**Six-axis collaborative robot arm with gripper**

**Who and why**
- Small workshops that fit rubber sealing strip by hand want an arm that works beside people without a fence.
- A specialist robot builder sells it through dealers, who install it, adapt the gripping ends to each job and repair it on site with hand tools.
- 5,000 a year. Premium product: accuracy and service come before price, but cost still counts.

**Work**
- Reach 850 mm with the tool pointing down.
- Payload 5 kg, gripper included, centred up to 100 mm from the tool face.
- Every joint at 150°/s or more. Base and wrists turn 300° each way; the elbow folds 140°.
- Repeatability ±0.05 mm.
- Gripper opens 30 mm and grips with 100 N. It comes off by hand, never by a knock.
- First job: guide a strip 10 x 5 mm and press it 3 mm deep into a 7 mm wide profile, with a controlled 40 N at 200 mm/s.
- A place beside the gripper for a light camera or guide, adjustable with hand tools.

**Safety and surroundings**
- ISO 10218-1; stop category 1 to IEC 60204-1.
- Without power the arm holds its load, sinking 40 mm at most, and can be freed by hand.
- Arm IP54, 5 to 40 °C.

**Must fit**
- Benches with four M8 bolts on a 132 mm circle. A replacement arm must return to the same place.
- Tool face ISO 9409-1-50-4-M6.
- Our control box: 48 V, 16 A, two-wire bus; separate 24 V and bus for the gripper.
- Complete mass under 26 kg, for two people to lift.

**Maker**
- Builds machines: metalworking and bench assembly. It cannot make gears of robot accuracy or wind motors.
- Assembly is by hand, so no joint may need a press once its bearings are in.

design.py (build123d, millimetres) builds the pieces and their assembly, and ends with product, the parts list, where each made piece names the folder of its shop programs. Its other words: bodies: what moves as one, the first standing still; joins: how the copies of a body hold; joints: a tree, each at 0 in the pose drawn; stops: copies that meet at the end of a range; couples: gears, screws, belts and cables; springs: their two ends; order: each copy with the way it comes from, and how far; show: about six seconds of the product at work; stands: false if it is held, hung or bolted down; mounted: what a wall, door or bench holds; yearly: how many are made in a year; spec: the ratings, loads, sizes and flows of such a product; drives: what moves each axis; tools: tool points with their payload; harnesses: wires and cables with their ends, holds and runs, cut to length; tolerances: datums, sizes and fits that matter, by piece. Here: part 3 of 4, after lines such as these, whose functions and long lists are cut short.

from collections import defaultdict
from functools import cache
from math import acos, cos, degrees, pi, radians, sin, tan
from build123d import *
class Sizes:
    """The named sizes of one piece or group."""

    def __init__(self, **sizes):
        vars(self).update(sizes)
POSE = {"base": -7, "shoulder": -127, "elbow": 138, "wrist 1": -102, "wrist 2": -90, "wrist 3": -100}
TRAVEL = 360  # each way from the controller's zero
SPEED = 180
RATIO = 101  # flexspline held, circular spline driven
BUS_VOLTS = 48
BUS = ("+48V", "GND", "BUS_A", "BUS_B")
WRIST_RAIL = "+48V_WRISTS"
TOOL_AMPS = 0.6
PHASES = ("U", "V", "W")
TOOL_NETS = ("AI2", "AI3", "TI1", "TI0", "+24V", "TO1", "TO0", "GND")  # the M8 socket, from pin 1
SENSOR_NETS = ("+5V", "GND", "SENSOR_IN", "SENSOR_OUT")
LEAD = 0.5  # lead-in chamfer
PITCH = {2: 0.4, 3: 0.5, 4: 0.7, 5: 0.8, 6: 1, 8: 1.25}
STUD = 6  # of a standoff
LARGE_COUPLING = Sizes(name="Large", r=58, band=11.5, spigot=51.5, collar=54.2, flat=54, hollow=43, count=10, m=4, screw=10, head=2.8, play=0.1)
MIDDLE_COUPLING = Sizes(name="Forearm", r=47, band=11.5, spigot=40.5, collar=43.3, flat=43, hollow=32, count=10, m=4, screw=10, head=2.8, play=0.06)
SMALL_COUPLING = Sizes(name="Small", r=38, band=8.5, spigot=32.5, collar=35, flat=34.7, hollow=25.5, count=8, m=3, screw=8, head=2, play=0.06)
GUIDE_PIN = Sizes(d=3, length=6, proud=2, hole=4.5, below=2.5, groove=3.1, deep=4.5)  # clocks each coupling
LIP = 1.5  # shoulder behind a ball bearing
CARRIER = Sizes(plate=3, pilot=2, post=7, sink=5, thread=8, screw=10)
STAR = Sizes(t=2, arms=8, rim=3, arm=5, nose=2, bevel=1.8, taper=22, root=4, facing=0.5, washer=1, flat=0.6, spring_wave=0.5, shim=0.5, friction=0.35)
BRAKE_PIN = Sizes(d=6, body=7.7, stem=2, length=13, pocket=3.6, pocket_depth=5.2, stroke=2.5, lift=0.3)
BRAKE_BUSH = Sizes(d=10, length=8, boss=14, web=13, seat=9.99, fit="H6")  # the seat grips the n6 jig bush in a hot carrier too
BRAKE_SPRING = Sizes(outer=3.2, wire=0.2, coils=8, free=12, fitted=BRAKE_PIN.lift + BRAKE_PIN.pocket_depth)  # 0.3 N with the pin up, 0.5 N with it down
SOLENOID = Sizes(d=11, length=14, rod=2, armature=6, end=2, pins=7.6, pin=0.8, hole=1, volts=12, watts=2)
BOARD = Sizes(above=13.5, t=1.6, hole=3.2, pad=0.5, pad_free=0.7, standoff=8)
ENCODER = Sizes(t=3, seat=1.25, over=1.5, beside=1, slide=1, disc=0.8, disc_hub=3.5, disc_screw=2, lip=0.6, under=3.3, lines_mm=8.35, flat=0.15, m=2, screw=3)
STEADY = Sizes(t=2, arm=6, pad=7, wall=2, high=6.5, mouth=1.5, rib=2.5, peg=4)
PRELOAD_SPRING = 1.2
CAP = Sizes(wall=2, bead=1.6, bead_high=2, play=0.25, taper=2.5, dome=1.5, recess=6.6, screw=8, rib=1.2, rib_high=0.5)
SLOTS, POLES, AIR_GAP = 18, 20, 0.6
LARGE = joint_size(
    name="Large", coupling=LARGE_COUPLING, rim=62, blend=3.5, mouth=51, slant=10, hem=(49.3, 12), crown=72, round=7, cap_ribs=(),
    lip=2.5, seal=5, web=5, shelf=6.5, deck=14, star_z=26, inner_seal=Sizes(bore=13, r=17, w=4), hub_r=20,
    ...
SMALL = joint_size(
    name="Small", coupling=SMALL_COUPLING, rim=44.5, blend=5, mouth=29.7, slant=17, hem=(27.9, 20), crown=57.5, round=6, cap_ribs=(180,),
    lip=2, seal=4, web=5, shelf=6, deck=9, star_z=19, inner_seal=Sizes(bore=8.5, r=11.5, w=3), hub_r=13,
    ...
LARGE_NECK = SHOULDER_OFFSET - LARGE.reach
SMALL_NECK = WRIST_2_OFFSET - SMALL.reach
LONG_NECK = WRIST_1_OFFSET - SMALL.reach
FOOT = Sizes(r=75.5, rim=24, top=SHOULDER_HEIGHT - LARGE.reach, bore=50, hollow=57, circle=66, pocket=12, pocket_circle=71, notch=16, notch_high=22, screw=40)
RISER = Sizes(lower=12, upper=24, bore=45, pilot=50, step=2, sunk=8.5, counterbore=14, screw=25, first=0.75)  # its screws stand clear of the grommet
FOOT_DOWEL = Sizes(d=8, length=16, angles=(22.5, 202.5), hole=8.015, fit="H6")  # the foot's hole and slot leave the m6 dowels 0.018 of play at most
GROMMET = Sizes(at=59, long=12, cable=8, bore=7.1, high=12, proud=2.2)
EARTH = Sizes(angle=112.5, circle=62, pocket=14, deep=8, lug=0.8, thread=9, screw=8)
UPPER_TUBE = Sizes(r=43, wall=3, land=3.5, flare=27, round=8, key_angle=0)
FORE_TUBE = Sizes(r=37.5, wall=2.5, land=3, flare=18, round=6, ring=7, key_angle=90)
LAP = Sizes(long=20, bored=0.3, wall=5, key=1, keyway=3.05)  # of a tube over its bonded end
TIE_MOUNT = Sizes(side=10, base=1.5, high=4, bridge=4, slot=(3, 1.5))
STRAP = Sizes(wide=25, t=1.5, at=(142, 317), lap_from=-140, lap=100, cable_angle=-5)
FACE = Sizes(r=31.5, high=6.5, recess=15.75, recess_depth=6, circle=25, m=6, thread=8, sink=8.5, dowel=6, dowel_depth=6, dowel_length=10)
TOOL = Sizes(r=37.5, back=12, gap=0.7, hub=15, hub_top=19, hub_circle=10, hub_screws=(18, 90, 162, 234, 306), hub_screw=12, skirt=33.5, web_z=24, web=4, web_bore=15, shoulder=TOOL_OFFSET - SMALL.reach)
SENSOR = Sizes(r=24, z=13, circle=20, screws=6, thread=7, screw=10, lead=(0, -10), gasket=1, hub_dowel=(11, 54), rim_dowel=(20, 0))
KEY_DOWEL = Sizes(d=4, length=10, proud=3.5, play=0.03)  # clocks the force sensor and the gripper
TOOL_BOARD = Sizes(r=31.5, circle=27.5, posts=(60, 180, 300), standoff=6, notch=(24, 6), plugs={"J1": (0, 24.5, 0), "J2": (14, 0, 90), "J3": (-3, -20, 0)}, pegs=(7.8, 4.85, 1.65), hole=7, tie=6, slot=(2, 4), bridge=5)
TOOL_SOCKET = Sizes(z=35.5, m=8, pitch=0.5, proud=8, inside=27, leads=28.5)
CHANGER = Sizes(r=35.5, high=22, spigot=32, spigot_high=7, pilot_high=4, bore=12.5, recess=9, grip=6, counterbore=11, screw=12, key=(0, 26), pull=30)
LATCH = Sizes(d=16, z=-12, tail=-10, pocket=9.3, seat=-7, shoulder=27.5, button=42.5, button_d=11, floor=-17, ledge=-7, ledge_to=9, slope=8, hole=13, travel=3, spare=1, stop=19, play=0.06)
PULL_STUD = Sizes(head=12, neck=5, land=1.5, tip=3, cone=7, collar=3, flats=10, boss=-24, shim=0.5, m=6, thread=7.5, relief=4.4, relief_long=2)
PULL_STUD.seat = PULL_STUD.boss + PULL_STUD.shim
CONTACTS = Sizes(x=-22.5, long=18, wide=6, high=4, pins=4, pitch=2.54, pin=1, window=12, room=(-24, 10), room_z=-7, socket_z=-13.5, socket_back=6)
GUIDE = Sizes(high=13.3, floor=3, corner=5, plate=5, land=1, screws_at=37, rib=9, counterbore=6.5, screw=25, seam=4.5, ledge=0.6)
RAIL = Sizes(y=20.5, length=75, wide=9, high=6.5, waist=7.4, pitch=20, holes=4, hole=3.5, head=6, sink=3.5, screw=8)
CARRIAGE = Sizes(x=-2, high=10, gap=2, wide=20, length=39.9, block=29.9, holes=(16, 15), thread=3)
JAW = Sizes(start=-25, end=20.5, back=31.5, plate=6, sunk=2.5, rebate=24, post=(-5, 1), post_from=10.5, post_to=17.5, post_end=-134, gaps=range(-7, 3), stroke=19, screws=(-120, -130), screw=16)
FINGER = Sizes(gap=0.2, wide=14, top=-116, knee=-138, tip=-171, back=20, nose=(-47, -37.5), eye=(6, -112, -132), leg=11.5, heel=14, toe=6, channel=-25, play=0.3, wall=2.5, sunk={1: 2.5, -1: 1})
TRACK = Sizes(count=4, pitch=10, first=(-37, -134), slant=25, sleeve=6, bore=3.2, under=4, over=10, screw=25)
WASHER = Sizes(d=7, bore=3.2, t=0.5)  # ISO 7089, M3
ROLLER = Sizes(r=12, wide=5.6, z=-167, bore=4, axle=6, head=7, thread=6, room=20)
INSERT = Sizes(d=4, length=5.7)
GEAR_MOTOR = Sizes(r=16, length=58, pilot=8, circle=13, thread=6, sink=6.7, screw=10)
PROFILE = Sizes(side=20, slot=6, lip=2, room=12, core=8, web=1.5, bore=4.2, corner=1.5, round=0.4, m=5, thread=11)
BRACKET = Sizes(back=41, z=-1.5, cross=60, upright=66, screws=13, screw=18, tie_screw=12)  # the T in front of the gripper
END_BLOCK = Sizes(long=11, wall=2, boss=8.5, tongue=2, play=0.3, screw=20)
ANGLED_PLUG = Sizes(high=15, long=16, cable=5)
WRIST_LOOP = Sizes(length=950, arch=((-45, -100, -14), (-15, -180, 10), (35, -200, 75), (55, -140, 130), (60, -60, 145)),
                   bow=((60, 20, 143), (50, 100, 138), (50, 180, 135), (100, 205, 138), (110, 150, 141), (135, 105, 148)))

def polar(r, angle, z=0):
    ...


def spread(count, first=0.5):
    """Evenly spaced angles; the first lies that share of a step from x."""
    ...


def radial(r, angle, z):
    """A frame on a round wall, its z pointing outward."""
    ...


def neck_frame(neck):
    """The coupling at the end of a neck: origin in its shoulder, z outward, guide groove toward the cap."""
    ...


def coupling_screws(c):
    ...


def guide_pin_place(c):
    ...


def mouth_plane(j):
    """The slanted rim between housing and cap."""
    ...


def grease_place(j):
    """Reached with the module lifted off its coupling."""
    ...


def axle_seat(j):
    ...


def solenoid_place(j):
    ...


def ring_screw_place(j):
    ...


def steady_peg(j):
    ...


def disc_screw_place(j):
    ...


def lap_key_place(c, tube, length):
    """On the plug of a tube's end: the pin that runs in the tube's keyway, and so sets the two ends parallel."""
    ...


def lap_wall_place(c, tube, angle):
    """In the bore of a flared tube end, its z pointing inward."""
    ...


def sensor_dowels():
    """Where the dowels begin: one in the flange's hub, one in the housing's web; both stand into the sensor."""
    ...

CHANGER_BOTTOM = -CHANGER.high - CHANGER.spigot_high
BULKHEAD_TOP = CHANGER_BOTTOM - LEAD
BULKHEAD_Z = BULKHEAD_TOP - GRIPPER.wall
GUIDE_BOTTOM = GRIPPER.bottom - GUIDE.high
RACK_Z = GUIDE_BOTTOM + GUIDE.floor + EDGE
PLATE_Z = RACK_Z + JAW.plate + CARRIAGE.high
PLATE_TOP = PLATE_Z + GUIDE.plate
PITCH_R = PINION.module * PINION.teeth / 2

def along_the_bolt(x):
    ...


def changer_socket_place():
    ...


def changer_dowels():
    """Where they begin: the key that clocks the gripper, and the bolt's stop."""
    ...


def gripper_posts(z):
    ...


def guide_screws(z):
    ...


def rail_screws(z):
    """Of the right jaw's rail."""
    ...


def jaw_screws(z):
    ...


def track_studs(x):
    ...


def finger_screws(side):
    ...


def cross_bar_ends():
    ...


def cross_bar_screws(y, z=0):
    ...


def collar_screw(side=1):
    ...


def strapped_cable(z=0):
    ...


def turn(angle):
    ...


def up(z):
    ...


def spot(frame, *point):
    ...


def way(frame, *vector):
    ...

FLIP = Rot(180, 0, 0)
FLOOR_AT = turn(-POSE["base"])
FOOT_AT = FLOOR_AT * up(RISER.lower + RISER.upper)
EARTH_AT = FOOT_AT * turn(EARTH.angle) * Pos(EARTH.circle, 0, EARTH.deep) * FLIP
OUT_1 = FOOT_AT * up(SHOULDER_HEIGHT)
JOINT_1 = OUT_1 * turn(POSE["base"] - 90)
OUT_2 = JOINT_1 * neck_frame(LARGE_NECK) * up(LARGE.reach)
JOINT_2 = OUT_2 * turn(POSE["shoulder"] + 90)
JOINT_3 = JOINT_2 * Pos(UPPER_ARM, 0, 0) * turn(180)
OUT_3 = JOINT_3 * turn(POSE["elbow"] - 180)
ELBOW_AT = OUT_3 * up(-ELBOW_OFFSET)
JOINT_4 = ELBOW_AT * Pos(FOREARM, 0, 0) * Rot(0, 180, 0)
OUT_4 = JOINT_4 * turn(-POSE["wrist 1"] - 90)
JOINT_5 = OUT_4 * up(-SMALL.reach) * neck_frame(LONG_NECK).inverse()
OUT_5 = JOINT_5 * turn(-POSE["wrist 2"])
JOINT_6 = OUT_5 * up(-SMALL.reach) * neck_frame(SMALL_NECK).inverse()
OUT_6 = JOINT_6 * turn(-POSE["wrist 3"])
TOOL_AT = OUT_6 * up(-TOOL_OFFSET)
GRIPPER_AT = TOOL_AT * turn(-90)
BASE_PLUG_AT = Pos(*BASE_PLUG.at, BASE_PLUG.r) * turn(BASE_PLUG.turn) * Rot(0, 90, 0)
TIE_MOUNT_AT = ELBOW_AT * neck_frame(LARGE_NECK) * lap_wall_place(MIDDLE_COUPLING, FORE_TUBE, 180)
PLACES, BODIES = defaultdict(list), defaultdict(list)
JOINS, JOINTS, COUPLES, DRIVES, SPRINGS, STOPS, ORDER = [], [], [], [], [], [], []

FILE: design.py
def put(piece, body, *places):
    """Places copies of a piece on a body and gives their names."""
    names = [f"{piece}-{len(PLACES[piece]) + k + 1}" for k in range(len(places))]
    PLACES[piece] += places
    BODIES[body] += names
    return names


def join(first, second, how):
    JOINS.extend([one, second[0], how] for one in first)


def step(names, frame, side=1, travel=60):
    """One step of the order: the copies come along the frame's z, from that side."""
    return {"put": names, "from": way(frame, 0, 0, side), "travel": travel}


def group(name, first, *steps):
    return {"group": name, "steps": [{"put": first}, *steps]}


def screw_in(piece, body, places):
    """Screws that each come from a side of their own."""
    return [step(put(piece, body, place), place, travel=20) for place in places]


def close_coupling(c, frame, body):
    size = "Large" if c.m == LARGE_COUPLING.m else "Small"
    ORDER.extend(screw_in(f"{size} coupling screw", body, [frame * place for place in coupling_screws(c)]))
    ORDER.append({"put": put(f"{c.name} band", body, frame), "in_place": "opened"})  # a closed ring, parked on the housing and then stretched over the screws


def guide_pin(c, frame, body, spigot):
    pin = put("Guide pin", body, frame * guide_pin_place(c))
    join(pin, spigot, "press")
    return step(pin, frame * guide_pin_place(c), travel=15)


def joint_module(name, j, shell, at, out, inner, outer, output_leads, sense=1):
    """Builds one joint aside. at is its housing's frame and out its output's; the output carries the outer link if it leads."""
    case, driven = (inner, outer) if output_leads else (outer, inner)
    motor, catch, size, far = f"{name} rotor", f"{name} brake", j.name, 2 * (j.rim + j.crown)
    pin_at = at * solenoid_place(j)

    body = put(shell, case, at)
    stack, coils = put(f"{size} stator", case, at), put(f"{size} stator windings", case, at)
    shaft, magnets = put(f"{size} motor shaft", motor, at), put(f"{size} rotor", motor, at)
    inners = put(f"{size} shaft bearing inner ring", motor, at * up(j.front_z), at * up(j.rear_z))
    outers = put(f"{size} shaft bearing outer ring", case, at * up(j.front_z), at * up(j.rear_z))
    shield = put(f"{size} board carrier", case, at)
    hat, cam = put(f"{size} flexspline", case, at), put(f"{size} wave generator", motor, at)
    spline = put(f"{size} circular spline", driven, out)
    gear = hat + cam + spline + put(f"{size} main bearing outer ring", case, at) + put(f"{size} main bearing rollers", case, at) + put(f"{size} main bearing inner ring", driven, out)
    seal = put(f"{size} lip seal", case, at * up(j.seal_z))
    nut = put(f"{size} cam nut", motor, at * up(j.nut_z))
    hub_at = out * turn(j.ring_screw)  # the axle is pressed in with its flat at this angle to the guide pin
    flange, tube = put(f"{size} output flange", driven, out), put(f"{size} hollow axle", driven, hub_at)
    shaft_seal = put(f"{size} inner lip seal", driven, out * up(j.recess_z))
    bush, spring = put("Brake bush", case, pin_at * up(j.bush_z)), put("Brake spring", case, pin_at * up(j.bush_z))
    pin = put("Brake pin", catch, pin_at * up(j.bush_z + BRAKE_PIN.lift))
    star, clip = put(f"{size} brake star", f"{name} star", at * up(j.star_z)), put(f"{size} circlip", motor, at * up(j.clip_z))
    facings = put(f"{size} brake facing", f"{name} star", at * up(j.star_z - STAR.facing), at * up(j.star_z + STAR.t))
    washers = put(f"{size} brake washer", motor, at * up(j.washer_z), at * up(j.spring_z - STAR.washer))
    clutch = put(f"{size} friction spring", motor, at * up(j.spring_z))
    disc, disc_screw_at = put(f"{size} motor encoder disc", motor, at * up(j.disc_z)), at * up(j.disc_z) * disc_screw_place(j)
    board = put(f"{size} drive board", case, at * up(j.board_z))
    solenoid, plunger = put("Brake solenoid", case, pin_at * up(j.board_top)), put("Solenoid plunger", catch, pin_at * up(j.board_top))
    posts_at = [at * turn(angle) * Pos(j.post_circle, 0) * turn(30) for angle in j.posts]
    posts = put("Short standoff", case, *[post * up(j.board_top) for post in posts_at])
    hub, magnet = put(f"{size} encoder hub", driven, hub_at), put(f"{size} output encoder ring", driven, hub_at * up(j.magnet_z))
    top_bearing = put(f"{size} axle bearing inner ring", driven, at * up(j.steady_z)) + put(f"{size} axle bearing outer ring", case, at * up(j.steady_z))
    steady = put(f"{size} axle steady", case, at * up(j.steady_z))
    pad = put(f"{size} thermal pad", case, at * up(j.board_z) * turn(j.sink_from))

    for first, second, how in ((stack, body, "glue"), (magnets, shaft, "glue"), (inners, shaft, "press"), (seal, body, "press"), (tube, flange, "press"),
                               (shaft_seal, flange, "press"), (bush, shield, "press"), (facings, star, "glue"), (magnet, hub, "glue"), (top_bearing[:1], hub, "press"),
                               (solenoid, board, "solder"), (pad, shield, "glue")):
        join(first, second, how)

    ORDER.append(group(
        name, body,
        step(stack + coils, at, 1, far),
        step([inners[0], outers[0]], at, 1, far),
        group(motor, shaft, step(magnets, at), step([inners[1], outers[1]], at)),
        step([f"@{motor}"], at, 1, far),
        step(put(f"{size} preload spring", case, at * up(j.rear_z + j.bearing_w)), at, 1, far),
        group(f"{name} carrier", shield, step(bush, at)),
        step([f"@{name} carrier"], at, 1, far),
        step(put("Carrier screw", case, *[at * Pos(polar(j.rib_circle, angle, j.deck + CARRIER.plate)) for angle in j.ribs]), at, 1, far),
        step(gear, at, -1),
        step(put(f"{size} gear screw", case, *[at * Pos(polar(j.gear_circle, angle, j.ring_z)) * FLIP for angle in spread(j.gear_screws)]), at, -1),
        step(nut, at, -1),  # with thread lock; a spanner on the brake's flats holds the shaft
        step(seal, at, -1),
        group(f"{name} output", flange, step(shaft_seal, out), step(tube, out), guide_pin(j.coupling, out * up(-j.reach), driven, flange),
              step(put("Grease screw", driven, out * Pos(grease_place(j)) * FLIP), out, -1)),
        step([f"@{name} output"], at, -1, far),
        step(put(f"{size} output screw", driven, *[out * Pos(polar(j.output_circle, angle, j.web_z)) * FLIP for angle in spread(j.output_screws)]), at, -1),
        step(spring, at), step(pin, at), step(washers[:1], at),
        group(f"{name} star", star, step(facings[:1], at, -1), step(facings[1:], at)),
        step([f"@{name} star"], at), step(washers[1:], at), step(clutch, at), step(put(f"{size} brake shim", motor, at * up(j.shim_z)), at),
        step(clip, at), step(disc, at), step(put("Encoder set screw", motor, disc_screw_at), disc_screw_at, travel=5), step(pad, at),
        group(f"{name} board", board, step(solenoid + plunger, at)),
        step([f"@{name} board"], at), step(posts, at),
        group(f"{name} encoder", hub, step(magnet, at, -1), step(top_bearing, at)),
        step([f"@{name} encoder"], at), step(put("Encoder set screw", driven, hub_at * ring_screw_place(j)), hub_at * ring_screw_place(j), travel=7),
        step(steady, at), step(put(j.pillar, case, *[post * up(j.steady_z + STEADY.t) for post in posts_at]), at),
        step(put(f"{size} slide ring", driven, out * up(j.seat)), at, -1)))

    centre, axis = spot(at, 0, 0, j.ring_z + j.ring / 2), way(at, 0, 0, sense)
    # The range is the controller's; past about 160 degrees at the elbow the arm meets itself, and the program must keep clear
    JOINTS.append({"name": name, "type": "hinge", "on": inner, "moves": outer, "at": centre, "axis": axis, "range": [-TRAVEL - POSE[name], TRAVEL - POSE[name]]})
    JOINTS.append({"name": motor, "type": "hinge", "on": case, "moves": motor, "at": spot(at, 0, 0, 0), "axis": axis})
    # Pin and plunger only touch, and the load that holds them down against the spring is the solenoid's pull
    JOINTS.append({"name": catch, "type": "slide", "on": case, "moves": catch, "at": spot(pin_at, 0, 0, j.star_z), "axis": way(at, 0, 0, 1), "range": [0, BRAKE_PIN.stroke], "holds_by": "load"})
    JOINTS.append({"name": f"{name} brake slip", "type": "hinge", "on": motor, "moves": f"{name} star", "at": spot(at, 0, 0, j.star_z + STAR.t / 2), "axis": axis, "holds_by": washers[1:] + facings[1:]})
    STOPS.extend({"joint": catch, "at": end, "between": plunger + solenoid} for end in (0, BRAKE_PIN.stroke))
    SPRINGS.append({"copy": spring[0], "from": [case, spot(pin_at, 0, 0, j.bush_z)], "to": [catch, spot(pin_at, 0, 0, j.bush_z + BRAKE_SPRING.fitted)]})
    COUPLES.append({"follows": motor, "drive": name, "ratio": RATIO if output_leads else -RATIO, "between": cam + spline, "unit": True})
    DRIVES.append({"joint": name, "by": stack + magnets, "rated": j.rated, "peak": j.peak, "speed": SPEED, "brake": True})
    return Sizes(name=name, j=j, at=at, case=case, board=board[0], coils=coils[0], posts=posts, steady=steady[0])


def mount(module, frame, side):
    ORDER.append(step([f"@{module.name}"], frame, side))


def link_tube(name, piece, body, size, *ends, inside=()):
    """Bonds the ends into an arm's tube; each end is (piece, coupling, frame, length)."""
    _, coupling, start, length = ends[0]
    tube, steps = put(piece, body, start * up(coupling.band + length) * turn(size.key_angle)), []
    for k, (end, c, frame, length) in enumerate(ends, 1):
        key_at = frame * lap_key_place(c, size, length) * up(LAP.key - GUIDE_PIN.length)
        spigot, key = put(end, body, frame), put("Guide pin", body, key_at)
        join(spigot, tube, "glue")
        join(key, spigot, "press")
        steps += [group(f"{name} end {k}", spigot, guide_pin(c, frame, body, spigot), step(key, key_at, travel=15)), step([f"@{name} end {k}"], frame, -1)]
    ORDER.extend([group(name, tube, *steps, *inside), step([f"@{name}"], start)])
    close_coupling(coupling, start, body)


def build_foot():
    ORDER.append({"put": put("Base plate", "foot", FLOOR_AT)})
    riser = put("Riser", "foot", FLOOR_AT * up(RISER.lower))
    dowels = put("Foot dowel", "foot", *[FOOT_AT * Pos(polar(FOOT.circle, angle, -FOOT_DOWEL.length / 2)) for angle in FOOT_DOWEL.angles])
    foot, grommet = put("Foot", "foot", FOOT_AT), put("Cable grommet", "foot", FOOT_AT * Pos(0, -GROMMET.at))
    join(dowels, riser, "press")
    join(grommet, foot, "glue")
    ORDER.extend([
        step(riser, FOOT_AT),
        step(put("Riser screw", "foot", *[FOOT_AT * Pos(polar(FOOT.circle, angle, -RISER.sunk - 1)) for angle in spread(4, RISER.first)]), FOOT_AT),
        step(dowels, FOOT_AT),
        group("foot", foot, step(grommet, FOOT_AT, -1), step(put("Earth screw", "foot", EARTH_AT * up(EARTH.lug)), EARTH_AT)),
        step(["@foot"], FOOT_AT),
        step(put("Foot screw", "foot", *[FOOT_AT * Pos(polar(FOOT.circle, angle, FOOT.rim)) for angle in spread(4)]), FOOT_AT, 1, 130),
        step(put("Base connector", "foot", BASE_PLUG_AT), FOOT_AT)])  # it lies loose on the table at the end of its cable


def build_arm():
    """Joint by joint from the foot outward."""
    base = joint_module("base", LARGE, "Large housing", JOINT_1, OUT_1, "foot", "turret", False)
    mount(base, OUT_1, 1)
    close_coupling(LARGE_COUPLING, OUT_1 * up(-LARGE.reach), "foot")
    shoulder = joint_module("shoulder", LARGE, "Large housing", JOINT_2, OUT_2, "turret", "upper arm", False)
    mount(shoulder, OUT_2, 1)
    close_coupling(LARGE_COUPLING, OUT_2 * up(-LARGE.reach), "turret")

    low, high = JOINT_2 * neck_frame(LARGE_NECK), JOINT_3 * neck_frame(LARGE_NECK)
    link_tube("upper arm tube", "Upper arm tube", "upper arm", UPPER_TUBE, *[("Upper arm end", LARGE_COUPLING, frame, UPPER_TUBE.flare) for frame in (low, high)])
    elbow = joint_module("elbow", LARGE, "Large housing", JOINT_3, OUT_3, "upper arm", "forearm", True)
    mount(elbow, high, -1)
    close_coupling(LARGE_COUPLING, high, "upper arm")
    ORDER.append(step(put("Elbow adapter", "forearm", ELBOW_AT), OUT_3, -1))
    close_coupling(LARGE_COUPLING, OUT_3 * up(-LARGE.reach), "forearm")

    low, high = ELBOW_AT * neck_frame(LARGE_NECK), JOINT_4 * neck_frame(SMALL_NECK)
    saddle = put("Tie mount", "forearm", TIE_MOUNT_AT)
    join(saddle, ["Forearm elbow end-1"], "glue")
    link_tube("forearm tube", "Forearm tube", "forearm", FORE_TUBE, ("Forearm elbow end", MIDDLE_COUPLING, low, FORE_TUBE.flare), ("Forearm wrist end", SMALL_COUPLING, high, FORE_TUBE.ring),
              inside=[step(saddle, low, -1)])
    modules = [base, shoulder, elbow]
    for name, shell, neck, at, out, inner, outer in (
            ("wrist 1", "Small housing", SMALL_NECK, JOINT_4, OUT_4, "forearm", "first wrist"),
            ("wrist 2", "Long neck housing", LONG_NECK, JOINT_5, OUT_5, "first wrist", "second wrist"),
            ("wrist 3", "Small housing", SMALL_NECK, JOINT_6, OUT_6, "second wrist", "tool")):
        modules.append(joint_module(name, SMALL, shell, at, out, inner, outer, True, -1))
        mount(modules[-1], at * neck_frame(neck), -1)
        close_coupling(SMALL_COUPLING, at * neck_frame(neck), inner)
    return modules


TOOL_BOARD_Z = TOOL.web_z + TOOL.web + TOOL_BOARD.standoff
TOOL_SOCKET_AT = TOOL_AT * radial(TOOL.r, 0, TOOL_SOCKET.z)
CHANGER_SOCKET_AT = GRIPPER_AT * changer_socket_place()


def build_tool_flange():
    at, web = TOOL_AT, TOOL.web_z + TOOL.web
    posts = [at * Pos(polar(TOOL_BOARD.circle, angle)) for angle in TOOL_BOARD.posts]
    flange, cup, pins = put("Tool flange", "tool", at), put("Tool housing", "tool", at), put("Key dowel", "tool", *[at * Pos(start) for start in sensor_dowels()])
    join(pins[:1], flange, "press")
    join(pins[1:], cup, "press")
    ORDER.append(group(
        "tool flange", flange,
        step(pins[:1], at),
        step(put("Force sensor", "tool", at), at),
        step(put("Sensor hub screw", "tool", *[at * Pos(polar(TOOL.hub_circle, angle, TOOL.web_z)) for angle in TOOL.hub_screws]), at),
        step(put("Sensor gasket", "tool", at * up(TOOL.back)), at),
        group("tool housing", cup, step(pins[1:], at)),
        step(["@tool housing"], at),
        step(put("Sensor rim screw", "tool", *[at * Pos(polar(SENSOR.circle, angle, web)) for angle in spread(SENSOR.screws)]), at),
        step(put("Tool socket", "tool", TOOL_SOCKET_AT), TOOL_SOCKET_AT),
        step(put("Socket cover", "tool", TOOL_SOCKET_AT), TOOL_SOCKET_AT),
        step(put("Tool board standoff", "tool", *[post * up(web) for post in posts]), at),
        step(put("Tool board", "tool", at * up(TOOL_BOARD_Z)), at),
        step(put("Short screw", "tool", *[post * up(TOOL_BOARD_Z + BOARD.t) for post in posts]), at)))
    join(["Sensor gasket-1"], flange, "glue")
    ORDER.append(step(["@tool flange"], at, -1))
    close_coupling(SMALL_COUPLING, OUT_6 * up(-SMALL.reach), "tool")


def fit_caps(modules):
    for m in modules:
        j = m.j
        lid, ring = put(f"{j.name} cap", m.case, m.at), put(f"{j.name} cap gasket", m.case, m.at * mouth_plane(j).location)
        join(ring, lid, "glue")  # self-adhesive, inside the bead
        ORDER.extend([
            group(f"{m.name} cap", lid, step(ring, m.at, -1)),
            step([f"@{m.name} cap"], m.at),
            step(put("Cover screw", m.case, *[m.at * Pos(polar(j.post_circle, angle, j.boss_z + CAP.wall)) for angle in j.posts]), m.at, 1, 25)])

def build_changer():
    at, contacts_at = GRIPPER_AT, GRIPPER_AT * Pos(CONTACTS.x, 0, CHANGER_BOTTOM)
    plate, bolt, spring = put("Changer plate", "tool", at), put("Latch bolt", "latch", at * along_the_bolt(0)), put("Latch spring", "tool", at * along_the_bolt(LATCH.floor))
    pin = put("Changer dowel", "tool", at * Pos(0, FACE.circle, -FACE.dowel_length / 2))
    key, stop = put("Key dowel", "tool", *[at * Pos(start) for start in changer_dowels()])
    contacts, guard = put("Spring contacts", "tool", contacts_at), put("Latch guard", "tool", at * along_the_bolt(0))
    join([*pin, key, stop, *guard], plate, "press")
    join(contacts, plate, "glue")
    ORDER.extend([
        group("changer", plate, step(pin, at), step([key], at, -1), step(spring, at * along_the_bolt(0)), step(bolt, at * along_the_bolt(0)), step([stop], at),
              step(guard, at * along_the_bolt(0)), step(put("Changer socket", "tool", CHANGER_SOCKET_AT), CHANGER_SOCKET_AT), step(contacts, at, -1)),
        step(["@changer"], at, -1),
        step(put("Changer screw", "tool", *[at * Pos(polar(FACE.circle, angle, -CHANGER.grip)) * FLIP for angle in spread(4)]), at, -1)])
    JOINTS.extend([
        {"name": "latch", "type": "slide", "on": "tool", "moves": "latch", "at": spot(at, LATCH.stop, 0, LATCH.z), "axis": way(at, -1, 0, 0), "range": [0, LATCH.travel]},
        {"name": "changer", "type": "slide", "on": "tool", "moves": "gripper", "at": spot(at, 0, 0, -CHANGER.high), "axis": way(at, 0, 0, -1), "range": [0, CHANGER.pull],
         "after": {"latch": LATCH.travel}, "comes_out": True, "holds_by": bolt + ["Pull stud-1"]}])
    STOPS.extend([{"joint": "latch", "at": 0, "between": bolt + ["Pull stud-1"]}, {"joint": "latch", "at": LATCH.travel, "between": bolt + [stop]},
                  {"joint": "changer", "at": 0, "between": ["Gripper body-1"] + plate}])
    SPRINGS.append({"copy": spring[0], "from": ["tool", spot(at, LATCH.floor, 0, LATCH.z)], "to": ["latch", spot(at, LATCH.seat, 0, LATCH.z)]})


def jaw_guide(at, body):
    """Rail, carriage and jaw on one side of the motor plate; the carriage is pushed along to bare the rail's screws."""
    under = at * Pos(0, RAIL.y, PLATE_Z) * FLIP
    rail, carriage = put("Guide rail", "gripper", under), put("Guide carriage", body, under * Pos(CARRIAGE.x, 0))
    screws = put("Rail screw", "gripper", *[at * Pos(hole) * FLIP for hole in rail_screws(PLATE_Z - RAIL.high + RAIL.sink)])
    end, half = (RAIL.length - CARRIAGE.length) / 2, RAIL.holes // 2
    return [step(rail + carriage, under),
            *({**step(pair, under), "aside": {carriage[0]: way(at, side * end - CARRIAGE.x, 0, 0)}} for pair, side in ((screws[:half], 1), (screws[half:], -1))),
            step(put("Jaw", body, at), under),
            step(put("Short screw", body, *[at * Pos(hole) * FLIP for hole in jaw_screws(RACK_Z + JAW.sunk)]), under)]


def set_inserts(body, host, places):
    """Set hot: their knurls melt into the holes"""
    steps = screw_in("Finger insert", body, places)
    join([one["put"][0] for one in steps], host, "press")
    return steps


def fit_track():
    """Each stud goes through its sleeve and the right finger from inside; the nuts take 0.18 N m."""
    f, body, inside = FINGER, "right jaw", [GRIPPER_AT * place for place in track_studs(-FINGER.eye[0])]
    seats = [GRIPPER_AT * place for place in track_studs(f.wide)[:1] + track_studs(f.leg)[1:]]
    return [one for head, seat in zip(inside, seats) for one in (
        step(put("Track sleeve", body, head), head, -1, 20), step(put("Track stud", body, head * FLIP), head, -1, 30),
        step(put("Track washer", body, seat), seat, 1, 20), step(put("Track nut", body, seat * up(WASHER.t) * turn(30)), seat, 1, 20))]


def build_gripper():
    at, body = GRIPPER_AT, "gripper"
    shell, guide, jaws = put("Gripper body", body, at), put("Guide block", body, at), ["Jaw-1", "Jaw-2"]
    pads = put("Contact pads", body, at * Pos(CONTACTS.x, 0, BULKHEAD_TOP))
    motor, shaft = put("Gripper motor", body, at * up(PLATE_TOP)), put("Gripper motor shaft", "pinion", at * up(PLATE_TOP) * turn(90))
    pinion = put("Pinion", "pinion", at * up(RACK_Z) * turn(90))
    roller_at = at * Pos(0, 0, ROLLER.z) * Rot(0, -90, 0)
    right, left = put("Right finger", "right jaw", at), put("Left finger", "left jaw", at)
    join(pads, shell, "glue")
    join(pinion, shaft, "glue")  # retaining compound; the key carries the torque
    ORDER.extend([
        group("gripper", shell, step(put("Stud shim", body, at * up(PULL_STUD.boss)), at), step(put("Pull stud", body, at), at), step(pads, at),
              group("gripper drive", put("Motor plate", body, at * up(PLATE_Z)), step(motor + shaft, at),
                    step(put("Motor screw", body, *[at * Pos(polar(GEAR_MOTOR.circle, angle, PLATE_Z - GUIDE.land)) * FLIP for angle in (0, 180)]), at, -1), step(pinion, at, -1)),
              step(["@gripper drive"], at, -1, 80),
              step(put("Plate screw", body, *[at * Pos(post) * FLIP for post in gripper_posts(PLATE_Z)]), at, -1),
              *jaw_guide(at, "right jaw"), *jaw_guide(at * turn(180), "left jaw"),
              step(guide, at, -1),
              step(put("Guide screw", body, *[at * Pos(hole) * FLIP for hole in guide_screws(GUIDE_BOTTOM)]), at, -1)),
        {**step(["@gripper"], at, -1), "aside": {"Latch bolt-1": way(at, -LATCH.travel, 0, 0)}},
        group("fingers", right, *set_inserts("right jaw", right, [roller_at * up(-ROLLER.axle / 2)]), *fit_track(),
              step(put("Roller", "roller", roller_at), roller_at), step(put("Roller screw", "right jaw", roller_at * up(-ROLLER.axle / 2)), roller_at),
              step(left, roller_at)),
        step(["@fingers"], at, -1),
        *screw_in("Finger screw", "right jaw", [at * place for place in finger_screws(1)]),
        *screw_in("Finger screw", "left jaw", [at * place for place in finger_screws(-1)]),
        *screw_in("Gripper plug", "tool", [CHANGER_SOCKET_AT])])
    JOINTS.extend([
        {"name": "grip", "type": "slide", "on": body, "moves": "right jaw", "at": spot(at, 0, RAIL.y, PLATE_Z - RAIL.high), "axis": way(at, 1, 0, 0), "range": [0, JAW.stroke]},
        {"name": "pinion", "type": "hinge", "on": body, "moves": "pinion", "at": spot(at, 0, 0, PLATE_TOP), "axis": way(at, 0, 0, -1)},
        {"name": "left jaw", "type": "slide", "on": body, "moves": "left jaw", "at": spot(at, 0, -RAIL.y, PLATE_Z - RAIL.high), "axis": way(at, -1, 0, 0), "range": [0, JAW.stroke]},
        {"name": "roller", "type": "hinge", "on": "right jaw", "moves": "roller", "at": spot(roller_at, 0, 0, 0), "axis": way(at, 1, 0, 0)}])
    COUPLES.extend([
        {"follows": "pinion", "drive": "grip", "ratio": 180 / (pi * PITCH_R), "between": pinion + jaws[:1]},
        {"follows": "left jaw", "drive": "pinion", "ratio": pi * PITCH_R / 180, "between": jaws[1:] + pinion}])
    STOPS.extend({"joint": "grip", "at": end, "between": jaws[:1] + guide} for end in (0, JAW.stroke))
    # Held at its driver's limit of 1.6 A: 140 N on each rack, and about 120 N at the tips; the speed is without load
    DRIVES.append({"joint": "grip", "by": motor + shaft, "rated": 280, "peak": 280, "speed": 100, "brake": True})


def fit_bracket_collar():
    collar = put("Bracket collar", "tool", GRIPPER_AT)
    join(collar, ["Tool flange-1"], "clamp")
    ORDER.extend([step(collar, GRIPPER_AT, -1), *screw_in("Bracket screw", "tool", [GRIPPER_AT * collar_screw()])])


def fit_bracket():
    """The head of the upright's screw slides into the cross bar's lower slot, and is tightened through the bar."""
    p, at = PROFILE, GRIPPER_AT * Pos(0, -BRACKET.back - PROFILE.side / 2, BRACKET.z)
    ends, under = [at * end for end in cross_bar_ends()], at * up(-p.side / 2)
    seats = [at * place for place in cross_bar_screws(-p.core / 2)]
    ORDER.extend([
        group("bracket", put("Bracket upright", "tool", under), step(put("Upright screw", "tool", under * up(p.lip)), at), step(put("Bracket cross bar", "tool", at), ends[0]),
              *[step(put("Bracket end block", "tool", end), end) for end in ends], *screw_in("End block screw", "tool", [end * up(END_BLOCK.long) for end in ends])),
        step(["@bracket"], seats[0]),
        *screw_in("Bracket screw", "tool", seats)])


STRAPS_AT = [ELBOW_AT * neck_frame(distance) * turn(90) for distance in STRAP.at]


def fit_straps():
    straps = put("Cable strap", "forearm", *STRAPS_AT)
    join(straps, ["Forearm tube-1"], "tie")
    ORDER.append({"put": straps, "in_place": "wound"})


build_foot()
MODULES = build_arm()
build_tool_flange()
fit_caps(MODULES)
fit_bracket_collar()
build_changer()
build_gripper()
fit_bracket()
fit_straps()

# ================================================================ wiring
# Rails   48 V, 16 A from the control box through the base connector, looped from board to board with the RS-485 bus, on two wires and two 10 A contacts a pole.
#         That is a large joint at its rating and full speed (11.2 A) with all wrists at theirs. The control box slows a path that would take more, and limits at 20 A.
#         It is safety extra-low voltage, cut off by the control box at a short. The earth core ends on the foot.
#         The wrists and the tool take 4.4 A at their ratings and 7.9 A at their peaks. They hang behind an 8 A time-lag fuse on J5 of the elbow's board,
#         on three wires and three 3 A contacts a pole. Each board fuses its own supplies and its solenoid.
#         Each drive board makes 12 V, 0.3 A for its gate drivers, and steps that down to 3.3 V twice, once for each of its two channels.
#         The tool board makes 24 V, 0.6 A (1 A peak) for the tool socket, 5 V for the force sensor, and 3.3 V.
# Joint   Motor: three-phase bridge, 100 V, on J3, under vector control on three signed shunt currents. Brake solenoid: two low-side switches and a diode, soldered at J4.
#         Motor encoder: optical reader and index sensor under the board. Output encoder: two magnetic sensors beside the ring.
#         Each channel has its own controller, supply, angle sensor and bus port; both report to the control box, and each checks the other's angle and heartbeat.
# Tool    Force sensor on J3 and tool socket on J2 of the tool board; its two outputs sink 1 A each, and limit their own current and heat.
#         The gripper's driver takes 24 V, 2 A and RS-485 from the control box, by its own cable along the forearm and through the changer's contacts.
# Stop    Category 1 of IEC 60204-1. The stop button and its delayed contactors are in the control box. The motors brake the arm on a ramp, which both channels of each joint
#         watch; at standstill, or after 0.5 s, each stops the bridge and drops the brake on its own, and the contactors then cut the 48 V.
#         Only a fault drops a pin at speed: under 39 V the boards' supplies shut down, which a coasting motor (36 V at most) can't prevent.
HARNESSES = []
BUS_COLOURS = dict(zip(BUS, ("red", "black", "white", "blue")))
GRIPPER_CORES = (("+24V", "brown", 1.6), ("GRIP_A", "white", 0.05), ("GND", "blue", 1.6), ("GRIP_B", "black", 0.05))  # the M8 plug, from pin 1
SOCKET_COLOURS = ("white", "brown", "green", "yellow", "grey", "pink", "blue", "red")


def spots(frame, *points):
    return [spot(frame, *point) for point in points]


def plug(module, ref, **more):
    return {"board": module.board, "ref": ref, **more}


def leads(copy, frame, at, out, row, pitch, by="lead"):
    return {"on": copy, "by": by, "at": spot(frame, *at), "out": way(frame, *out), "row": way(frame, *row), "pitch": pitch}


def bus_nets(j):
    """Of a bus plug, from pin 1."""
    return [net for net in BUS[:2] for _ in range(j.pairs)] + list(BUS[2:])


def bus_wires(j, amps=None, plus=BUS[0]):
    power, data = (j.power_wire, round((amps or j.bus_amps) / j.pairs, 2)), (j.bus_wire, 0.05)
    return [[plus if net == BUS[0] else net, f"in.{pin}", f"out.{pin}", f"{size} {BUS_COLOURS[net]}", load]
            for pin, net in enumerate(bus_nets(j), 1) for size, load in [power if net in BUS[:2] else data]]


def horn_tie(m, **more):
    return {"tie": m.steady, "at": spot(m.at, 0, m.j.horn - STEADY.peg / 2, m.j.steady_z + STEADY.high - 1 + m.j.bundle / 2), "along": way(m.at, 0, 1, 0), **more}


def peg_tie(m, **more):
    return {"tie": m.steady, "at": spot(m.at, steady_peg(m.j) + (STEADY.peg + m.j.bundle) / 2, 0, m.j.board_top + BOARD.standoff / 2), "along": way(m.at, 0, 0, 1), **more}


def down_the_axle(m):
    """From the horn over the steady's mouth, and out at the output flange."""
    return spots(m.at, (0, 0, m.j.steady_z), (0, 0, 0), (0, 0, m.j.flange_z))


def into_the_neck(m):
    """From the peg down past the board's edge."""
    return spots(m.at, (m.j.r - 3, 1, m.j.star_z), (m.j.r + 12, 0, m.j.deck + 6))


def bus_harness(name, after, wires, first, second, holds, *runs):
    """Between the two ties of a joint the wires lie loose, so that each takes the twist on its own."""
    HARNESSES.append({"name": name, "after": after, "ends": {"in": first, "out": second}, "holds": holds, "runs": list(runs), "wires": wires})


def wire_arm(base, shoulder, elbow, wrist_1, wrist_2, wrist_3):
    g, earth = GROMMET, len(bus_nets(LARGE)) + 1
    outside = [*spots(BASE_PLUG_AT, (0, 0, -50)), *spots(FOOT_AT, (18, -g.at - 65, 0))]
    HARNESSES.append({
        "name": "Base cable", "after": "Earth screw-1",
        "ends": {"supply": {"on": "Base connector-1", "drawn": "Base connector-1", "by": f"M17 {earth}", "at": spot(BASE_PLUG_AT, 0, 0, 0), "out": way(BASE_PLUG_AT, 0, 0, -1)},
                 "in": {"by": "strip", "at": spot(FOOT_AT, 0, 15 - g.at, g.high), "along": way(FOOT_AT, 0, 1, 0)}, "out": plug(base, "J2", after="@base", fitted_in_place=True),
                 "earth": {"on": "Earth screw-1", "by": "ring M4", "at": spot(EARTH_AT, 0, 0, 0), "out": way(EARTH_AT, -1, 0, 0), "row": way(EARTH_AT, 0, 0, 1)}},
        "holds": {"grommet": {"by": "Cable grommet-1", "at": spot(FOOT_AT, 0, -g.at - g.long / 2, g.high), "along": way(FOOT_AT, 0, 1, 0)}, "horn": horn_tie(base, after="@base")},
        "runs": [["supply", 173, *outside, "grommet", 21, "in"], ["in", 115, "earth"], ["in", 255, *down_the_axle(base)[::-1], "horn", LARGE.horn_lead, "out"]],
        "cables": [{"kind": f"{earth}x1.0 screened robot cable", "d": g.cable, "from": "supply", "to": "in",
                    "cores": [[net, str(pin), str(pin), BUS_COLOURS[net], amps] for pin, (net, *_, amps) in enumerate(bus_wires(LARGE), 1)] + [["PE", str(earth), str(earth), "green-yellow"]]}],
        "wires": bus_wires(LARGE) + [["PE", f"in.{earth}", "earth.1", "1.0 mm2 green-yellow"]]})
    bus_harness("Shoulder harness", "@shoulder", bus_wires(LARGE), plug(base, "J1"), plug(shoulder, "J2", fitted_in_place=True), {"peg": peg_tie(base), "horn": horn_tie(shoulder)},
                ["in", LARGE.peg_lead, "peg", 210, *into_the_neck(base), *down_the_axle(shoulder)[::-1], "horn", LARGE.horn_lead, "out"])
    wall = elbow.at * neck_frame(LARGE_NECK) * lap_wall_place(LARGE_COUPLING, UPPER_TUBE, 0)
    tape = {"by": "tape", "on": "Upper arm end-2", "at": spot(wall, 0, 0, LARGE.bundle / 2), "along": way(wall, 0, 1, 0)}
    bus_harness("Upper arm harness", "@upper arm tube", bus_wires(LARGE), plug(shoulder, "J1"), plug(elbow, "J1", after="@elbow"),
                {"peg": peg_tie(shoulder), "tape": tape, "far peg": peg_tie(elbow, after="@elbow")},
                ["in", LARGE.peg_lead, "peg"], {"via": ["peg", 290, *into_the_neck(shoulder), "tape", 90, *into_the_neck(elbow)[::-1], "far peg"], "cover": "twisted"}, ["far peg", LARGE.peg_lead, "out"])
    tie = {"tie": "Tie mount-1", "at": spot(TIE_MOUNT_AT, 0, 0, TIE_MOUNT.high + SMALL.bundle / 2), "along": way(TIE_MOUNT_AT, 0, 1, 0)}
    bus_harness("Forearm harness", "Tie mount-1", bus_wires(SMALL, plus=f"{WRIST_RAIL}>{BUS[0]}"), plug(elbow, "J5", after="@forearm tube"), plug(wrist_1, "J1", after="@wrist 1"),
                {"horn": horn_tie(elbow, after="@forearm tube"), "tie": tie, "peg": peg_tie(wrist_1, after="@wrist 1")},
                ["in", 30, "horn", 310, *down_the_axle(elbow), *spots(ELBOW_AT, (15, 0, 10)), "tie"], {"via": ["tie", 285, *into_the_neck(wrist_1)[::-1], "peg"], "cover": "twisted"}, ["peg", SMALL.peg_lead, "out"])
    for inner, outer, length in ((wrist_1, wrist_2, 195), (wrist_2, wrist_3, 170)):
        bus_harness(f"{outer.name.capitalize()} harness", f"@{outer.name}", bus_wires(SMALL), plug(inner, "J2"), plug(outer, "J1"), {"horn": horn_tie(inner), "peg": peg_tie(outer)},
                    ["in", SMALL.horn_lead, "horn", length, *down_the_axle(inner), into_the_neck(outer)[0], "peg", SMALL.peg_lead, "out"])
    tie = {"tie": "Tool board-1", "at": spot(TOOL_AT, 0, TOOL_BOARD.tie, TOOL_BOARD_Z + BOARD.t + 1.5), "along": way(TOOL_AT, 0, 1, 0)}
    bus_harness("Tool harness", "Short screw-1", bus_wires(SMALL, TOOL_AMPS), plug(wrist_3, "J2", after="@tool flange"), {"board": "Tool board-1", "ref": "J1"},
                {"horn": horn_tie(wrist_3, after="@tool flange"), "tie": tie}, ["in", SMALL.horn_lead, "horn", 136, *down_the_axle(wrist_3), "tie", 8, "out"])


def wire_motor(m):
    j = m.j
    HARNESSES.append({
        "name": f"{m.name.capitalize()} motor leads", "after": m.coils,
        "ends": {"coils": leads(m.coils, m.at, polar(j.coil_r, -180 / SLOTS, j.coil_top), (0, 0, 1), (0, 1, 0), j.lead_pitch), "drive": plug(m, "J3", after=m.posts[0])},
        "runs": [["coils", j.motor_lead, *spots(m.at, *j.lead_way), "drive"]],
        "wires": [[net, f"coils.{pin}", f"drive.{pin}", f"AWG{j.motor_wire} {colour} silicone", j.motor_amps] for pin, (net, colour) in enumerate(zip(PHASES, ("yellow", "blue", "brown")), 1)]})


def wire_tool():
    at, top = TOOL_AT, TOOL_BOARD_Z + BOARD.t
    HARNESSES.append({
        "name": "Force sensor leads", "after": "Short screw-1",
        "ends": {"sensor": leads("Force sensor-1", at, (*SENSOR.lead, TOOL.web_z), (0, 0, 1), (1, 0, 0), 1), "board": {"board": "Tool board-1", "ref": "J3"}},
        "runs": [["sensor", 40, *spots(at, (*SENSOR.lead, top + 6), (-1, -15, top + 13)), "board"]],
        "wires": [[net, f"sensor.{pin}", f"board.{pin}", f"AWG30 {colour} PTFE", 0.1] for pin, (net, colour) in enumerate(zip(SENSOR_NETS, ("red", "black", "green", "white")), 1)]})
    HARNESSES.append({
        "name": "Tool socket leads", "after": "Short screw-1",
        "ends": {"socket": leads("Tool socket-1", at, (TOOL_SOCKET.leads, 0, TOOL_SOCKET.z + 3), (0, 0, 1), (0, 1, 0), 0.4), "board": {"board": "Tool board-1", "ref": "J2", "fitted_in_place": True}},
        "runs": [["socket", 26, *spots(at, (21, 0, top + 12)), "board"]],
        "wires": [[net, f"socket.{pin}", f"board.{pin}", f"AWG28 {colour} PTFE", 0.1 if net in TOOL_NETS[:4] else 0.6] for pin, (net, colour) in enumerate(zip(TOOL_NETS, SOCKET_COLOURS), 1)]})


def wire_gripper():
    at, k = GRIPPER_AT, CONTACTS
    wires = [[net, f"in.{pin}", f"out.{pin}", f"AWG26 {colour} PTFE", amps] for pin, (net, colour, amps) in enumerate(GRIPPER_CORES, 1)]
    coil = spots(at * Pos(k.room[0], 0), *[polar(4, 90 * quarter, -11.5 - quarter) for quarter in range(8)])  # what it takes to solder the block outside
    HARNESSES.append({
        "name": "Changer leads", "after": "Changer socket-1",
        "ends": {"in": leads("Changer socket-1", CHANGER_SOCKET_AT, (0, 0, -k.socket_back), (0, 0, -1), (-1, 0, 0), 1),
                 "out": leads("Spring contacts-1", at, (k.x, 0, CHANGER_BOTTOM + k.high), (0, 0, 1), (0, 1, 0), k.pitch, "solder")},
        "runs": [["in", 56, *coil, "out"]], "wires": wires})
    HARNESSES.append({
        "name": "Gripper motor leads", "after": "Contact pads-1",
        "ends": {"in": leads("Contact pads-1", at, (k.x, 0, BULKHEAD_TOP - LIP), (0, 0, -1), (0, 1, 0), k.pitch, "solder"),
                 "out": leads("Gripper motor-1", at, (0, -GEAR_MOTOR.r + 1, PLATE_TOP + GEAR_MOTOR.length - 8), (0, -1, 0), (1, 0, 0), 2, "JST PH 4")},
        "runs": [["in", 105, *spots(at, polar(24, 185, -58), polar(24, 225, -72), polar(25, 265, -58)), "out"]], "wires": wires})
    # From the upper strap the cable hangs on to the control box
    HARNESSES.append({
        "name": "Gripper cable", "after": "Gripper plug-1",
        "ends": {"changer": {"on": "Changer socket-1", "drawn": "Gripper plug-1", "by": "M8 4", "at": spot(CHANGER_SOCKET_AT, ANGLED_PLUG.long, 0, ANGLED_PLUG.high), "out": way(CHANGER_SOCKET_AT, 1, 0, 0)},
                 "box": {"by": "open", "body": "forearm", "at": spot(STRAPS_AT[0], -40, 62, -55), "out": way(STRAPS_AT[0], 1, 0, 0)}},
        "holds": {f"strap {n}": {"by": f"Cable strap-{n}", "at": spot(frame, *strapped_cable()), "along": way(frame, 0, 0, 1), "after": f"Cable strap-{n}"} for n, frame in enumerate(STRAPS_AT, 1)},
        "runs": [["changer", WRIST_LOOP.length, *spots(at, *WRIST_LOOP.arch, *WRIST_LOOP.bow), "strap 2", STRAP.at[1] - STRAP.at[0], "strap 1", 145, *spots(STRAPS_AT[0], (40, 18, -40), (15, 50, -55)), "box"]],
        "cables": [{"kind": "4x0.34 robot cable", "d": ANGLED_PLUG.cable, "from": "box", "to": "changer",
                    "cores": [[net, str(pin), str(pin), colour, amps] for pin, (net, colour, amps) in enumerate(GRIPPER_CORES, 1)]}]})


wire_arm(*MODULES)
for module in MODULES:
    wire_motor(module)
wire_tool()
wire_gripper()

# ================================================================ parts list
GREY, BLUE, SILVER = "#6f7072 paint", "#7fa9cc plastic", "aluminium"
WROUGHT, EXTRUDED, DIE_CAST = "aluminium 6061-T6", "aluminium 6063-T6", "aluminium A380"


def made(material, finish, *names, **more):
    return {name: {"folder": name.lower().replace(" ", "_"), "material": material, "finish": finish, **more} for name in names}


def bought(name, material, finish, grams, **more):
    return {"bought": name, "material": material, "finish": finish, "grams": grams, **more}


def thread(m, start, length, male=False, pitch=None):
    return {"male": male, "d": m, "pitch": pitch or PITCH[m], "from": list(start), "to": [start[0], start[1], start[2] + length]}


def standoff_entry(length, grams):
    return bought(f"nickel-plated brass pillar M3 x {length}, with a {STUD} mm stud", "brass", "nickel", grams,
                  threads=[thread(3, (0, 0, 0), -STUD, True), thread(3, (0, 0, length), -min(CARRIER.thread, length - 1))])


def joint_pieces(j, gear_torques, motor_torque, bearing, top_bearing, grams):
    size, m = j.name, j.coupling.m
    gear = "strain wave reducer, high-torque hat unit {}, 100 to 1, {} N m, average {} N m, peak {} N m, momentary {} N m, with crossed roller bearing".format(j.gear, *gear_torques)
    motor = f"frameless torque motor {2 * j.stator_r:g} x {j.stack}, bore {2 * j.rotor_r}, {motor_torque} N m, wound for 48 V, 0.14 N m/A rms and 12 V crest at 1000 rpm"
    ball = f"sealed ball bearing {bearing}, {2 * j.shaft_r} x {2 * j.bearing_r:g} x {j.bearing_w}"
    thin = f"sealed ball bearing {top_bearing}, {2 * j.steady.shaft_r:g} x {2 * j.steady.bearing_r:g} x {j.steady.bearing_w}"
    disc_screw = disc_screw_place(j)
    return {
        **made("PC-ABS", BLUE, f"{size} cap"),
        **made("foam", "black rubber", f"{size} cap gasket"),
        **made("PTFE", "#c8c8c8 plastic", f"{size} slide ring"),
        **made("aluminium 7075-T6", SILVER, f"{size} output flange", f"{size} encoder hub"),
        **made(WROUGHT, SILVER, f"{size} hollow axle"),
        **made("alloy steel 42CrMo4", "steel", f"{size} motor shaft", threads=[thread(2 * j.end_r, (0, 0, j.nut_z), j.nut.high, True, j.nut.pitch)]),
        **made("steel C45", "blackened steel", f"{size} cam nut", threads=[thread(2 * j.end_r, (0, 0, 0), j.nut.high, False, j.nut.pitch)]),
        **made(DIE_CAST, SILVER, f"{size} board carrier", f"{size} axle steady"),
        **made("alloy steel 42CrMo4", "blackened steel", f"{size} brake star"),
        **made("steel C45", "blackened steel", f"{size} brake washer"),
        **made("FR4", "green", f"{size} drive board"),
        f"{size} flexspline": bought(gear, "alloy steel", "bright steel", grams.hat),
        f"{size} circular spline": bought(gear, "ductile iron", "grey steel", grams.spline),
        f"{size} wave generator": bought(gear, "bearing steel", "bright steel", grams.cam),
        f"{size} main bearing outer ring": bought(gear, "bearing steel", "grey steel", grams.outer),
        f"{size} main bearing rollers": bought(gear, "bearing steel", "bright steel", grams.rollers),
        f"{size} main bearing inner ring": bought(gear, "bearing steel", "grey steel", grams.inner,
                                                  threads=[thread(m, polar(j.output_circle, angle, j.spline_top), CARRIER.thread) for angle in spread(j.output_screws)]),
        f"{size} stator": bought(motor, "laminated silicon steel", "steel", grams.stack),
        f"{size} stator windings": bought(motor, "copper, potted", "copper", grams.coils),
        f"{size} rotor": bought(motor, "steel ring with neodymium magnets", "nickel", grams.rotor),
        f"{size} shaft bearing inner ring": bought(ball, "bearing steel", "ground steel", grams.bearing / 3),
        f"{size} shaft bearing outer ring": bought(ball, "bearing steel", "ground steel", 2 * grams.bearing / 3),
        f"{size} axle bearing inner ring": bought(thin, "bearing steel", "ground steel", grams.top_bearing / 3),
        f"{size} axle bearing outer ring": bought(thin, "bearing steel", "ground steel", 2 * grams.top_bearing / 3),
        f"{size} preload spring": bought(f"wave spring washer for bearing {bearing}, free height {PRELOAD_SPRING + j.preload.squeeze:g}, {j.preload.newtons} N", "spring steel", "bright steel", grams.spring, flexible=True),
        f"{size} friction spring": bought(f"wave spring washer for {2 * j.end_r} mm shaft, free height {j.clutch.t + STAR.spring_wave + j.clutch.squeeze:g}, {j.clutch.newtons} N",
                                          "spring steel", "bright steel", grams.clutch, flexible=True),
        f"{size} brake shim": bought(f"shim ring DIN 988 {2 * j.end_r} x {2 * j.shim_r:g} x {STAR.shim}", "steel", "bright steel", grams.shim),
        f"{size} circlip": bought(f"shaft circlip DIN 471 {2 * j.end_r} x {j.clip}, groove {2 * j.clip_groove:g} x {j.clip + 0.1:g}", "spring steel", "blackened steel", grams.clip, flexible=True),
        f"{size} lip seal": bought(f"rotary shaft seal {2 * (j.gear_r - j.seal)} x {2 * j.gear_r} x {j.seal}, nbr", "rubber", "black rubber", grams.seal),
        f"{size} inner lip seal": bought(f"rotary shaft seal {2 * j.inner_seal.bore:g} x {2 * j.inner_seal.r:g} x {j.inner_seal.w}, nbr", "rubber", "black rubber", grams.inner_seal),
        f"{size} brake facing": bought(f"dry friction washer {2 * (j.end_r + LEAD):g} x {2 * j.facing_r:g} x {STAR.facing}, friction {STAR.friction}", "phenolic laminate", "#5a4632 plastic", grams.facing),
        f"{size} motor encoder disc": bought(f"reflective optical encoder disc {2 * j.disc_r:g}, {j.lines} lines and index, on a set-screw hub, bore {2 * j.end_r}", "aluminium", "chrome", 4,
                                             threads=[{**thread(ENCODER.m, spot(disc_screw, 0, 0, 0), 0), "to": spot(disc_screw, 0, 0, -ENCODER.screw)}]),
        f"{size} output encoder ring": bought(f"absolute magnetic encoder ring {2 * (axle_seat(j) + ENCODER.seat):g} x {2 * j.magnet_r:g} x {ENCODER.t}, N42SH, diametral", "neodymium magnet", "nickel", grams.magnet),
        f"{size} thermal pad": bought(f"self-adhesive thermal pad {BOARD.pad_free} mm, 3 W/m K", "silicone", "#d9a0a8 plastic", 0.3),
        j.pillar: standoff_entry(j.standoff, j.standoff / 5),
        f"{size} coupling screw": {"bought": f"ISO4017 M{m}x{j.coupling.screw}, thread lock"},
        f"{size} gear screw": {"bought": f"ISO4762 M{m}x{j.gear_screw}, thread lock"},
        f"{size} output screw": {"bought": f"ISO4762 M{m}x{j.output_screw}, thread lock"}}


SOLENOID_NAME = f"tubular push solenoid {SOLENOID.d} x {SOLENOID.length}, {SOLENOID.volts} V {SOLENOID.watts} W, {BUS_VOLTS} V at 6% duty, stroke {BRAKE_PIN.stroke}, with solder pins"
RAIL_NAME = f"profile rail and carriage miniature 9, long, {RAIL.length} long, 2.55 kN, preloaded and greased"
GEAR_MOTOR_NAME = "brushless planetary gear motor 32, 24 V, 2 N m, with driver, encoder and brake"
SOCKET_THREADS = [thread(8, (0, 0, 0), -4, True, TOOL_SOCKET.pitch), thread(8, (0, 0, 2), TOOL_SOCKET.proud - 2, True, 1)]
PLUG_THREAD = thread(8, (0, 0, 2), TOOL_SOCKET.proud - 1.5, False, 1)
PIECES = {
    **made(WROUGHT, SILVER, "Base plate", "Riser", "Foot", "Upper arm tube", "Upper arm end", "Forearm tube", "Forearm elbow end", "Forearm wrist end", "Tool housing", "Tool flange", "Changer plate", "Motor plate"),
    **made(DIE_CAST, GREY, "Large housing", "Small housing", "Long neck housing", "Elbow adapter"),
    **made(DIE_CAST, "#c4c4c6 paint", "Gripper body", threads=[thread(PULL_STUD.m, (0, 0, PULL_STUD.boss), BULKHEAD_Z - PULL_STUD.boss)]),
    **made(WROUGHT, "#1c1c1e paint", "Guide block"),
    **made("rubber NBR", "black rubber", "Large band", "Forearm band", "Small band", "Cable grommet"),
    **made("foam", "black rubber", "Sensor gasket"),
    **made("steel C45", "steel", "Brake pin", "Jaw", "Pinion", "Latch bolt"),
    **made("alloy steel 42CrMo4", "steel", "Pull stud", threads=[thread(PULL_STUD.m, (0, 0, PULL_STUD.seat - PULL_STUD.relief_long), PULL_STUD.relief_long - PULL_STUD.thread, True)]),
    **made(WROUGHT, "#1c1c1e anodised", "Latch guard"),
    **made("spring steel", "steel", "Brake spring", "Latch spring"),
    **made("FR4", "green", "Tool board"),
    **made("PA12", "#d81e1e plastic", "Right finger", "Left finger"),
    **made(EXTRUDED, SILVER, "Bracket cross bar", "Bracket upright"),
    **made(DIE_CAST, SILVER, "Bracket collar"),
    **made("PA6-GF30", "#b0666e plastic", "Bracket end block"),
    **made("acetal (POM)", "black plastic", "Roller"),
    **joint_pieces(LARGE, (87, 140, 204, 369), 1.9, 6806, 6705, Sizes(
        hat=113, spline=170, cam=130, outer=470, rollers=20, inner=380, stack=227, coils=169, rotor=340, bearing=24, top_bearing=7,
        seal=12, inner_seal=3.4, magnet=18, spring=2, clutch=2, facing=0.4, shim=2.5, clip=2.8)),
    **joint_pieces(SMALL, (10, 14, 36, 70), 0.42, 6704, 6703, Sizes(
        hat=38, spline=40, cam=23, outer=132, rollers=5, inner=95, stack=69, coils=43, rotor=58, bearing=6, top_bearing=4,
        seal=5, inner_seal=1.3, magnet=8.4, spring=0.5, clutch=0.45, facing=0.2, shim=0.9, clip=1.2)),
    "Brake solenoid": bought(SOLENOID_NAME, "steel and copper", "zinc steel", 7),
    "Solenoid plunger": bought(SOLENOID_NAME, "steel", "steel", 2),
    "Brake bush": bought(f"hardened jig bush {BRAKE_PIN.d} x {BRAKE_BUSH.d} x {BRAKE_BUSH.length}, 60 HRC", "tool steel", "ground steel", 3),
    "Force sensor": bought("six-axis force and torque sensor 48 x 11, 5 V", "stainless steel", "steel", 90,
                           threads=[thread(4, polar(SENSOR.circle, angle, TOOL.web_z), -SENSOR.thread) for angle in spread(SENSOR.screws)]),
    "Tool socket": bought("circular connector M8, 8 pins, panel, front mount, 30 V, 1.5 A, with leads", "brass", "nickel", 6, threads=SOCKET_THREADS),
    "Socket cover": bought("protective screw cap M8 x 1", "PA6", "#8c8c8e plastic", 0.5, threads=[PLUG_THREAD]),
    "Changer socket": bought("circular connector M8, 4 pins, panel, front mount, 30 V, 4 A, with leads", "brass", "nickel", 5, threads=SOCKET_THREADS),
    "Gripper plug": bought("circular cable plug M8, 4 pins, angled, 30 V, 4 A", "PA6", "black plastic", 8, threads=[PLUG_THREAD]),
    "Spring contacts": bought("spring-loaded connector, 4 pins at 2.54, 3 A, stroke 1.4, with solder cups", "PA6", "black plastic", 1),
    "Contact pads": bought("target connector for spring pins, 4 pads at 2.54, 3 A, with solder cups", "PA6", "black plastic", 0.5),
    "Guide rail": bought(RAIL_NAME, "stainless steel", "ground steel", 0.38 * RAIL.length),
    "Guide carriage": bought(RAIL_NAME, "stainless steel", "ground steel", 26,
                             threads=[thread(3, (x - CARRIAGE.x, y - RAIL.y, z), -CARRIAGE.thread) for x, y, z in jaw_screws(CARRIAGE.high)]),
    "Base connector": bought("circular cable coupling M17, 7 pins, 60 V, 14 A", "brass", "chrome", 140),
    "Gripper motor": bought(GEAR_MOTOR_NAME, "steel", "black paint", 230, threads=[thread(3, polar(GEAR_MOTOR.circle, angle), GEAR_MOTOR.thread) for angle in (0, 180)]),
    "Gripper motor shaft": bought(GEAR_MOTOR_NAME, "steel", "steel", 3),
    "Cable strap": bought("hook-and-loop cable strap 25 wide", "fabric", "black fabric", 8),
    "Tie mount": bought(f"self-adhesive cable tie mount {TIE_MOUNT.side} x {TIE_MOUNT.side}", "PA6", "white plastic", 0.3),
    "Roller screw": bought("shoulder screw 4 x 6, M3, thread lock", "steel", "blackened steel", 2, threads=[thread(3, (0, 0, 0), -ROLLER.thread, True)]),
    "Stud shim": bought(f"shim ring DIN 988 {PULL_STUD.m} x {PULL_STUD.head} x {PULL_STUD.shim}", "steel", "bright steel", 0.3),
    "Finger insert": {"bought": f"INSERT M3x{INSERT.length}"},
    "Track sleeve": bought(f"round spacer M3 x {2 * FINGER.eye[0]}, bore {TRACK.bore}, outside {TRACK.sleeve}, nylon", "pa6", "natural white nylon", 0.277),
    "Track stud": {"bought": f"ISO7380 M3x{TRACK.screw}, thread lock"},  # cap heads would take 1.35 mm more of the fingers' opening
    "Track washer": {"bought": "ISO7089 M3"},
    "Track nut": {"bought": "ISO4032 M3"},
    "Bracket screw": {"bought": f"ISO4762 M3x{BRACKET.screw}, thread lock"},
    "Upright screw": {"bought": f"ISO7380 M{PROFILE.m}x{BRACKET.tie_screw}, thread lock"},
    "End block screw": {"bought": f"ISO7380 M{PROFILE.m}x{END_BLOCK.screw}, thread lock", "finish": "zinc steel"},
    "Tool board standoff": standoff_entry(TOOL_BOARD.standoff, 1.4),
    "Riser screw": {"bought": f"ISO4762 M8x{RISER.screw}"},
    "Foot screw": {"bought": f"ISO4762 M8x{FOOT.screw}"},
    "Changer screw": {"bought": f"ISO4762 M6x{CHANGER.screw}, thread lock"},
    "Sensor hub screw": {"bought": f"ISO4762 M4x{TOOL.hub_screw}, thread lock"},
    "Sensor rim screw": {"bought": f"ISO4762 M4x{SENSOR.screw}, thread lock"},
    "Carrier screw": {"bought": f"ISO4762 M3x{CARRIER.screw}, thread lock"},
    "Finger screw": {"bought": f"ISO4762 M3x{JAW.screw}, thread lock"},
    "Rail screw": {"bought": f"ISO4762 M3x{RAIL.screw}, thread lock"},
    "Guide screw": {"bought": f"ISO4762 M3x{GUIDE.screw}, thread lock"},
    "Cover screw": {"bought": f"ISO7380 M3x{CAP.screw}, self-sealing head"},  # its O-ring lies in a groove under the head
    "Plate screw": {"bought": f"ISO7380 M3x{CARRIER.screw}, thread lock"},
    "Earth screw": {"bought": f"ISO4762 M4x{EARTH.screw}"},
    "Encoder set screw": {"bought": f"ISO4026 M{ENCODER.m}x{ENCODER.screw}, thread lock"},
    "Short screw": {"bought": "ISO7380 M3x6, thread lock"},
    "Grease screw": {"bought": "ISO7380 M3x4"},
    "Motor screw": {"bought": f"ISO10642 M3x{GEAR_MOTOR.screw}, thread lock"},
    "Foot dowel": {"bought": f"ISO2338 {FOOT_DOWEL.d}x{FOOT_DOWEL.length}"},
    "Changer dowel": {"bought": f"ISO2338 {FACE.dowel}x{FACE.dowel_length}"},
    "Key dowel": {"bought": f"ISO8734 {KEY_DOWEL.d}x{KEY_DOWEL.length}"},
    "Guide pin": {"bought": f"ISO2338 {GUIDE_PIN.d}x{GUIDE_PIN.length}"}}


def fit(r, z, size):
    return {"general": "ISO 2768-mK", "features": [{"at": [0, -r, z], "size": size}]}


def heights(datum, *faces, fits=()):
    """Faces (point, plus or minus) that are held to the face on which the piece seats, and its fits (point, size)."""
    return {"general": "ISO 2768-mK", "datums": [list(datum)],
            "features": [{"at": list(at), "place": within} for at, within in faces] + [{"at": list(at), "size": size} for at, size in fits]}
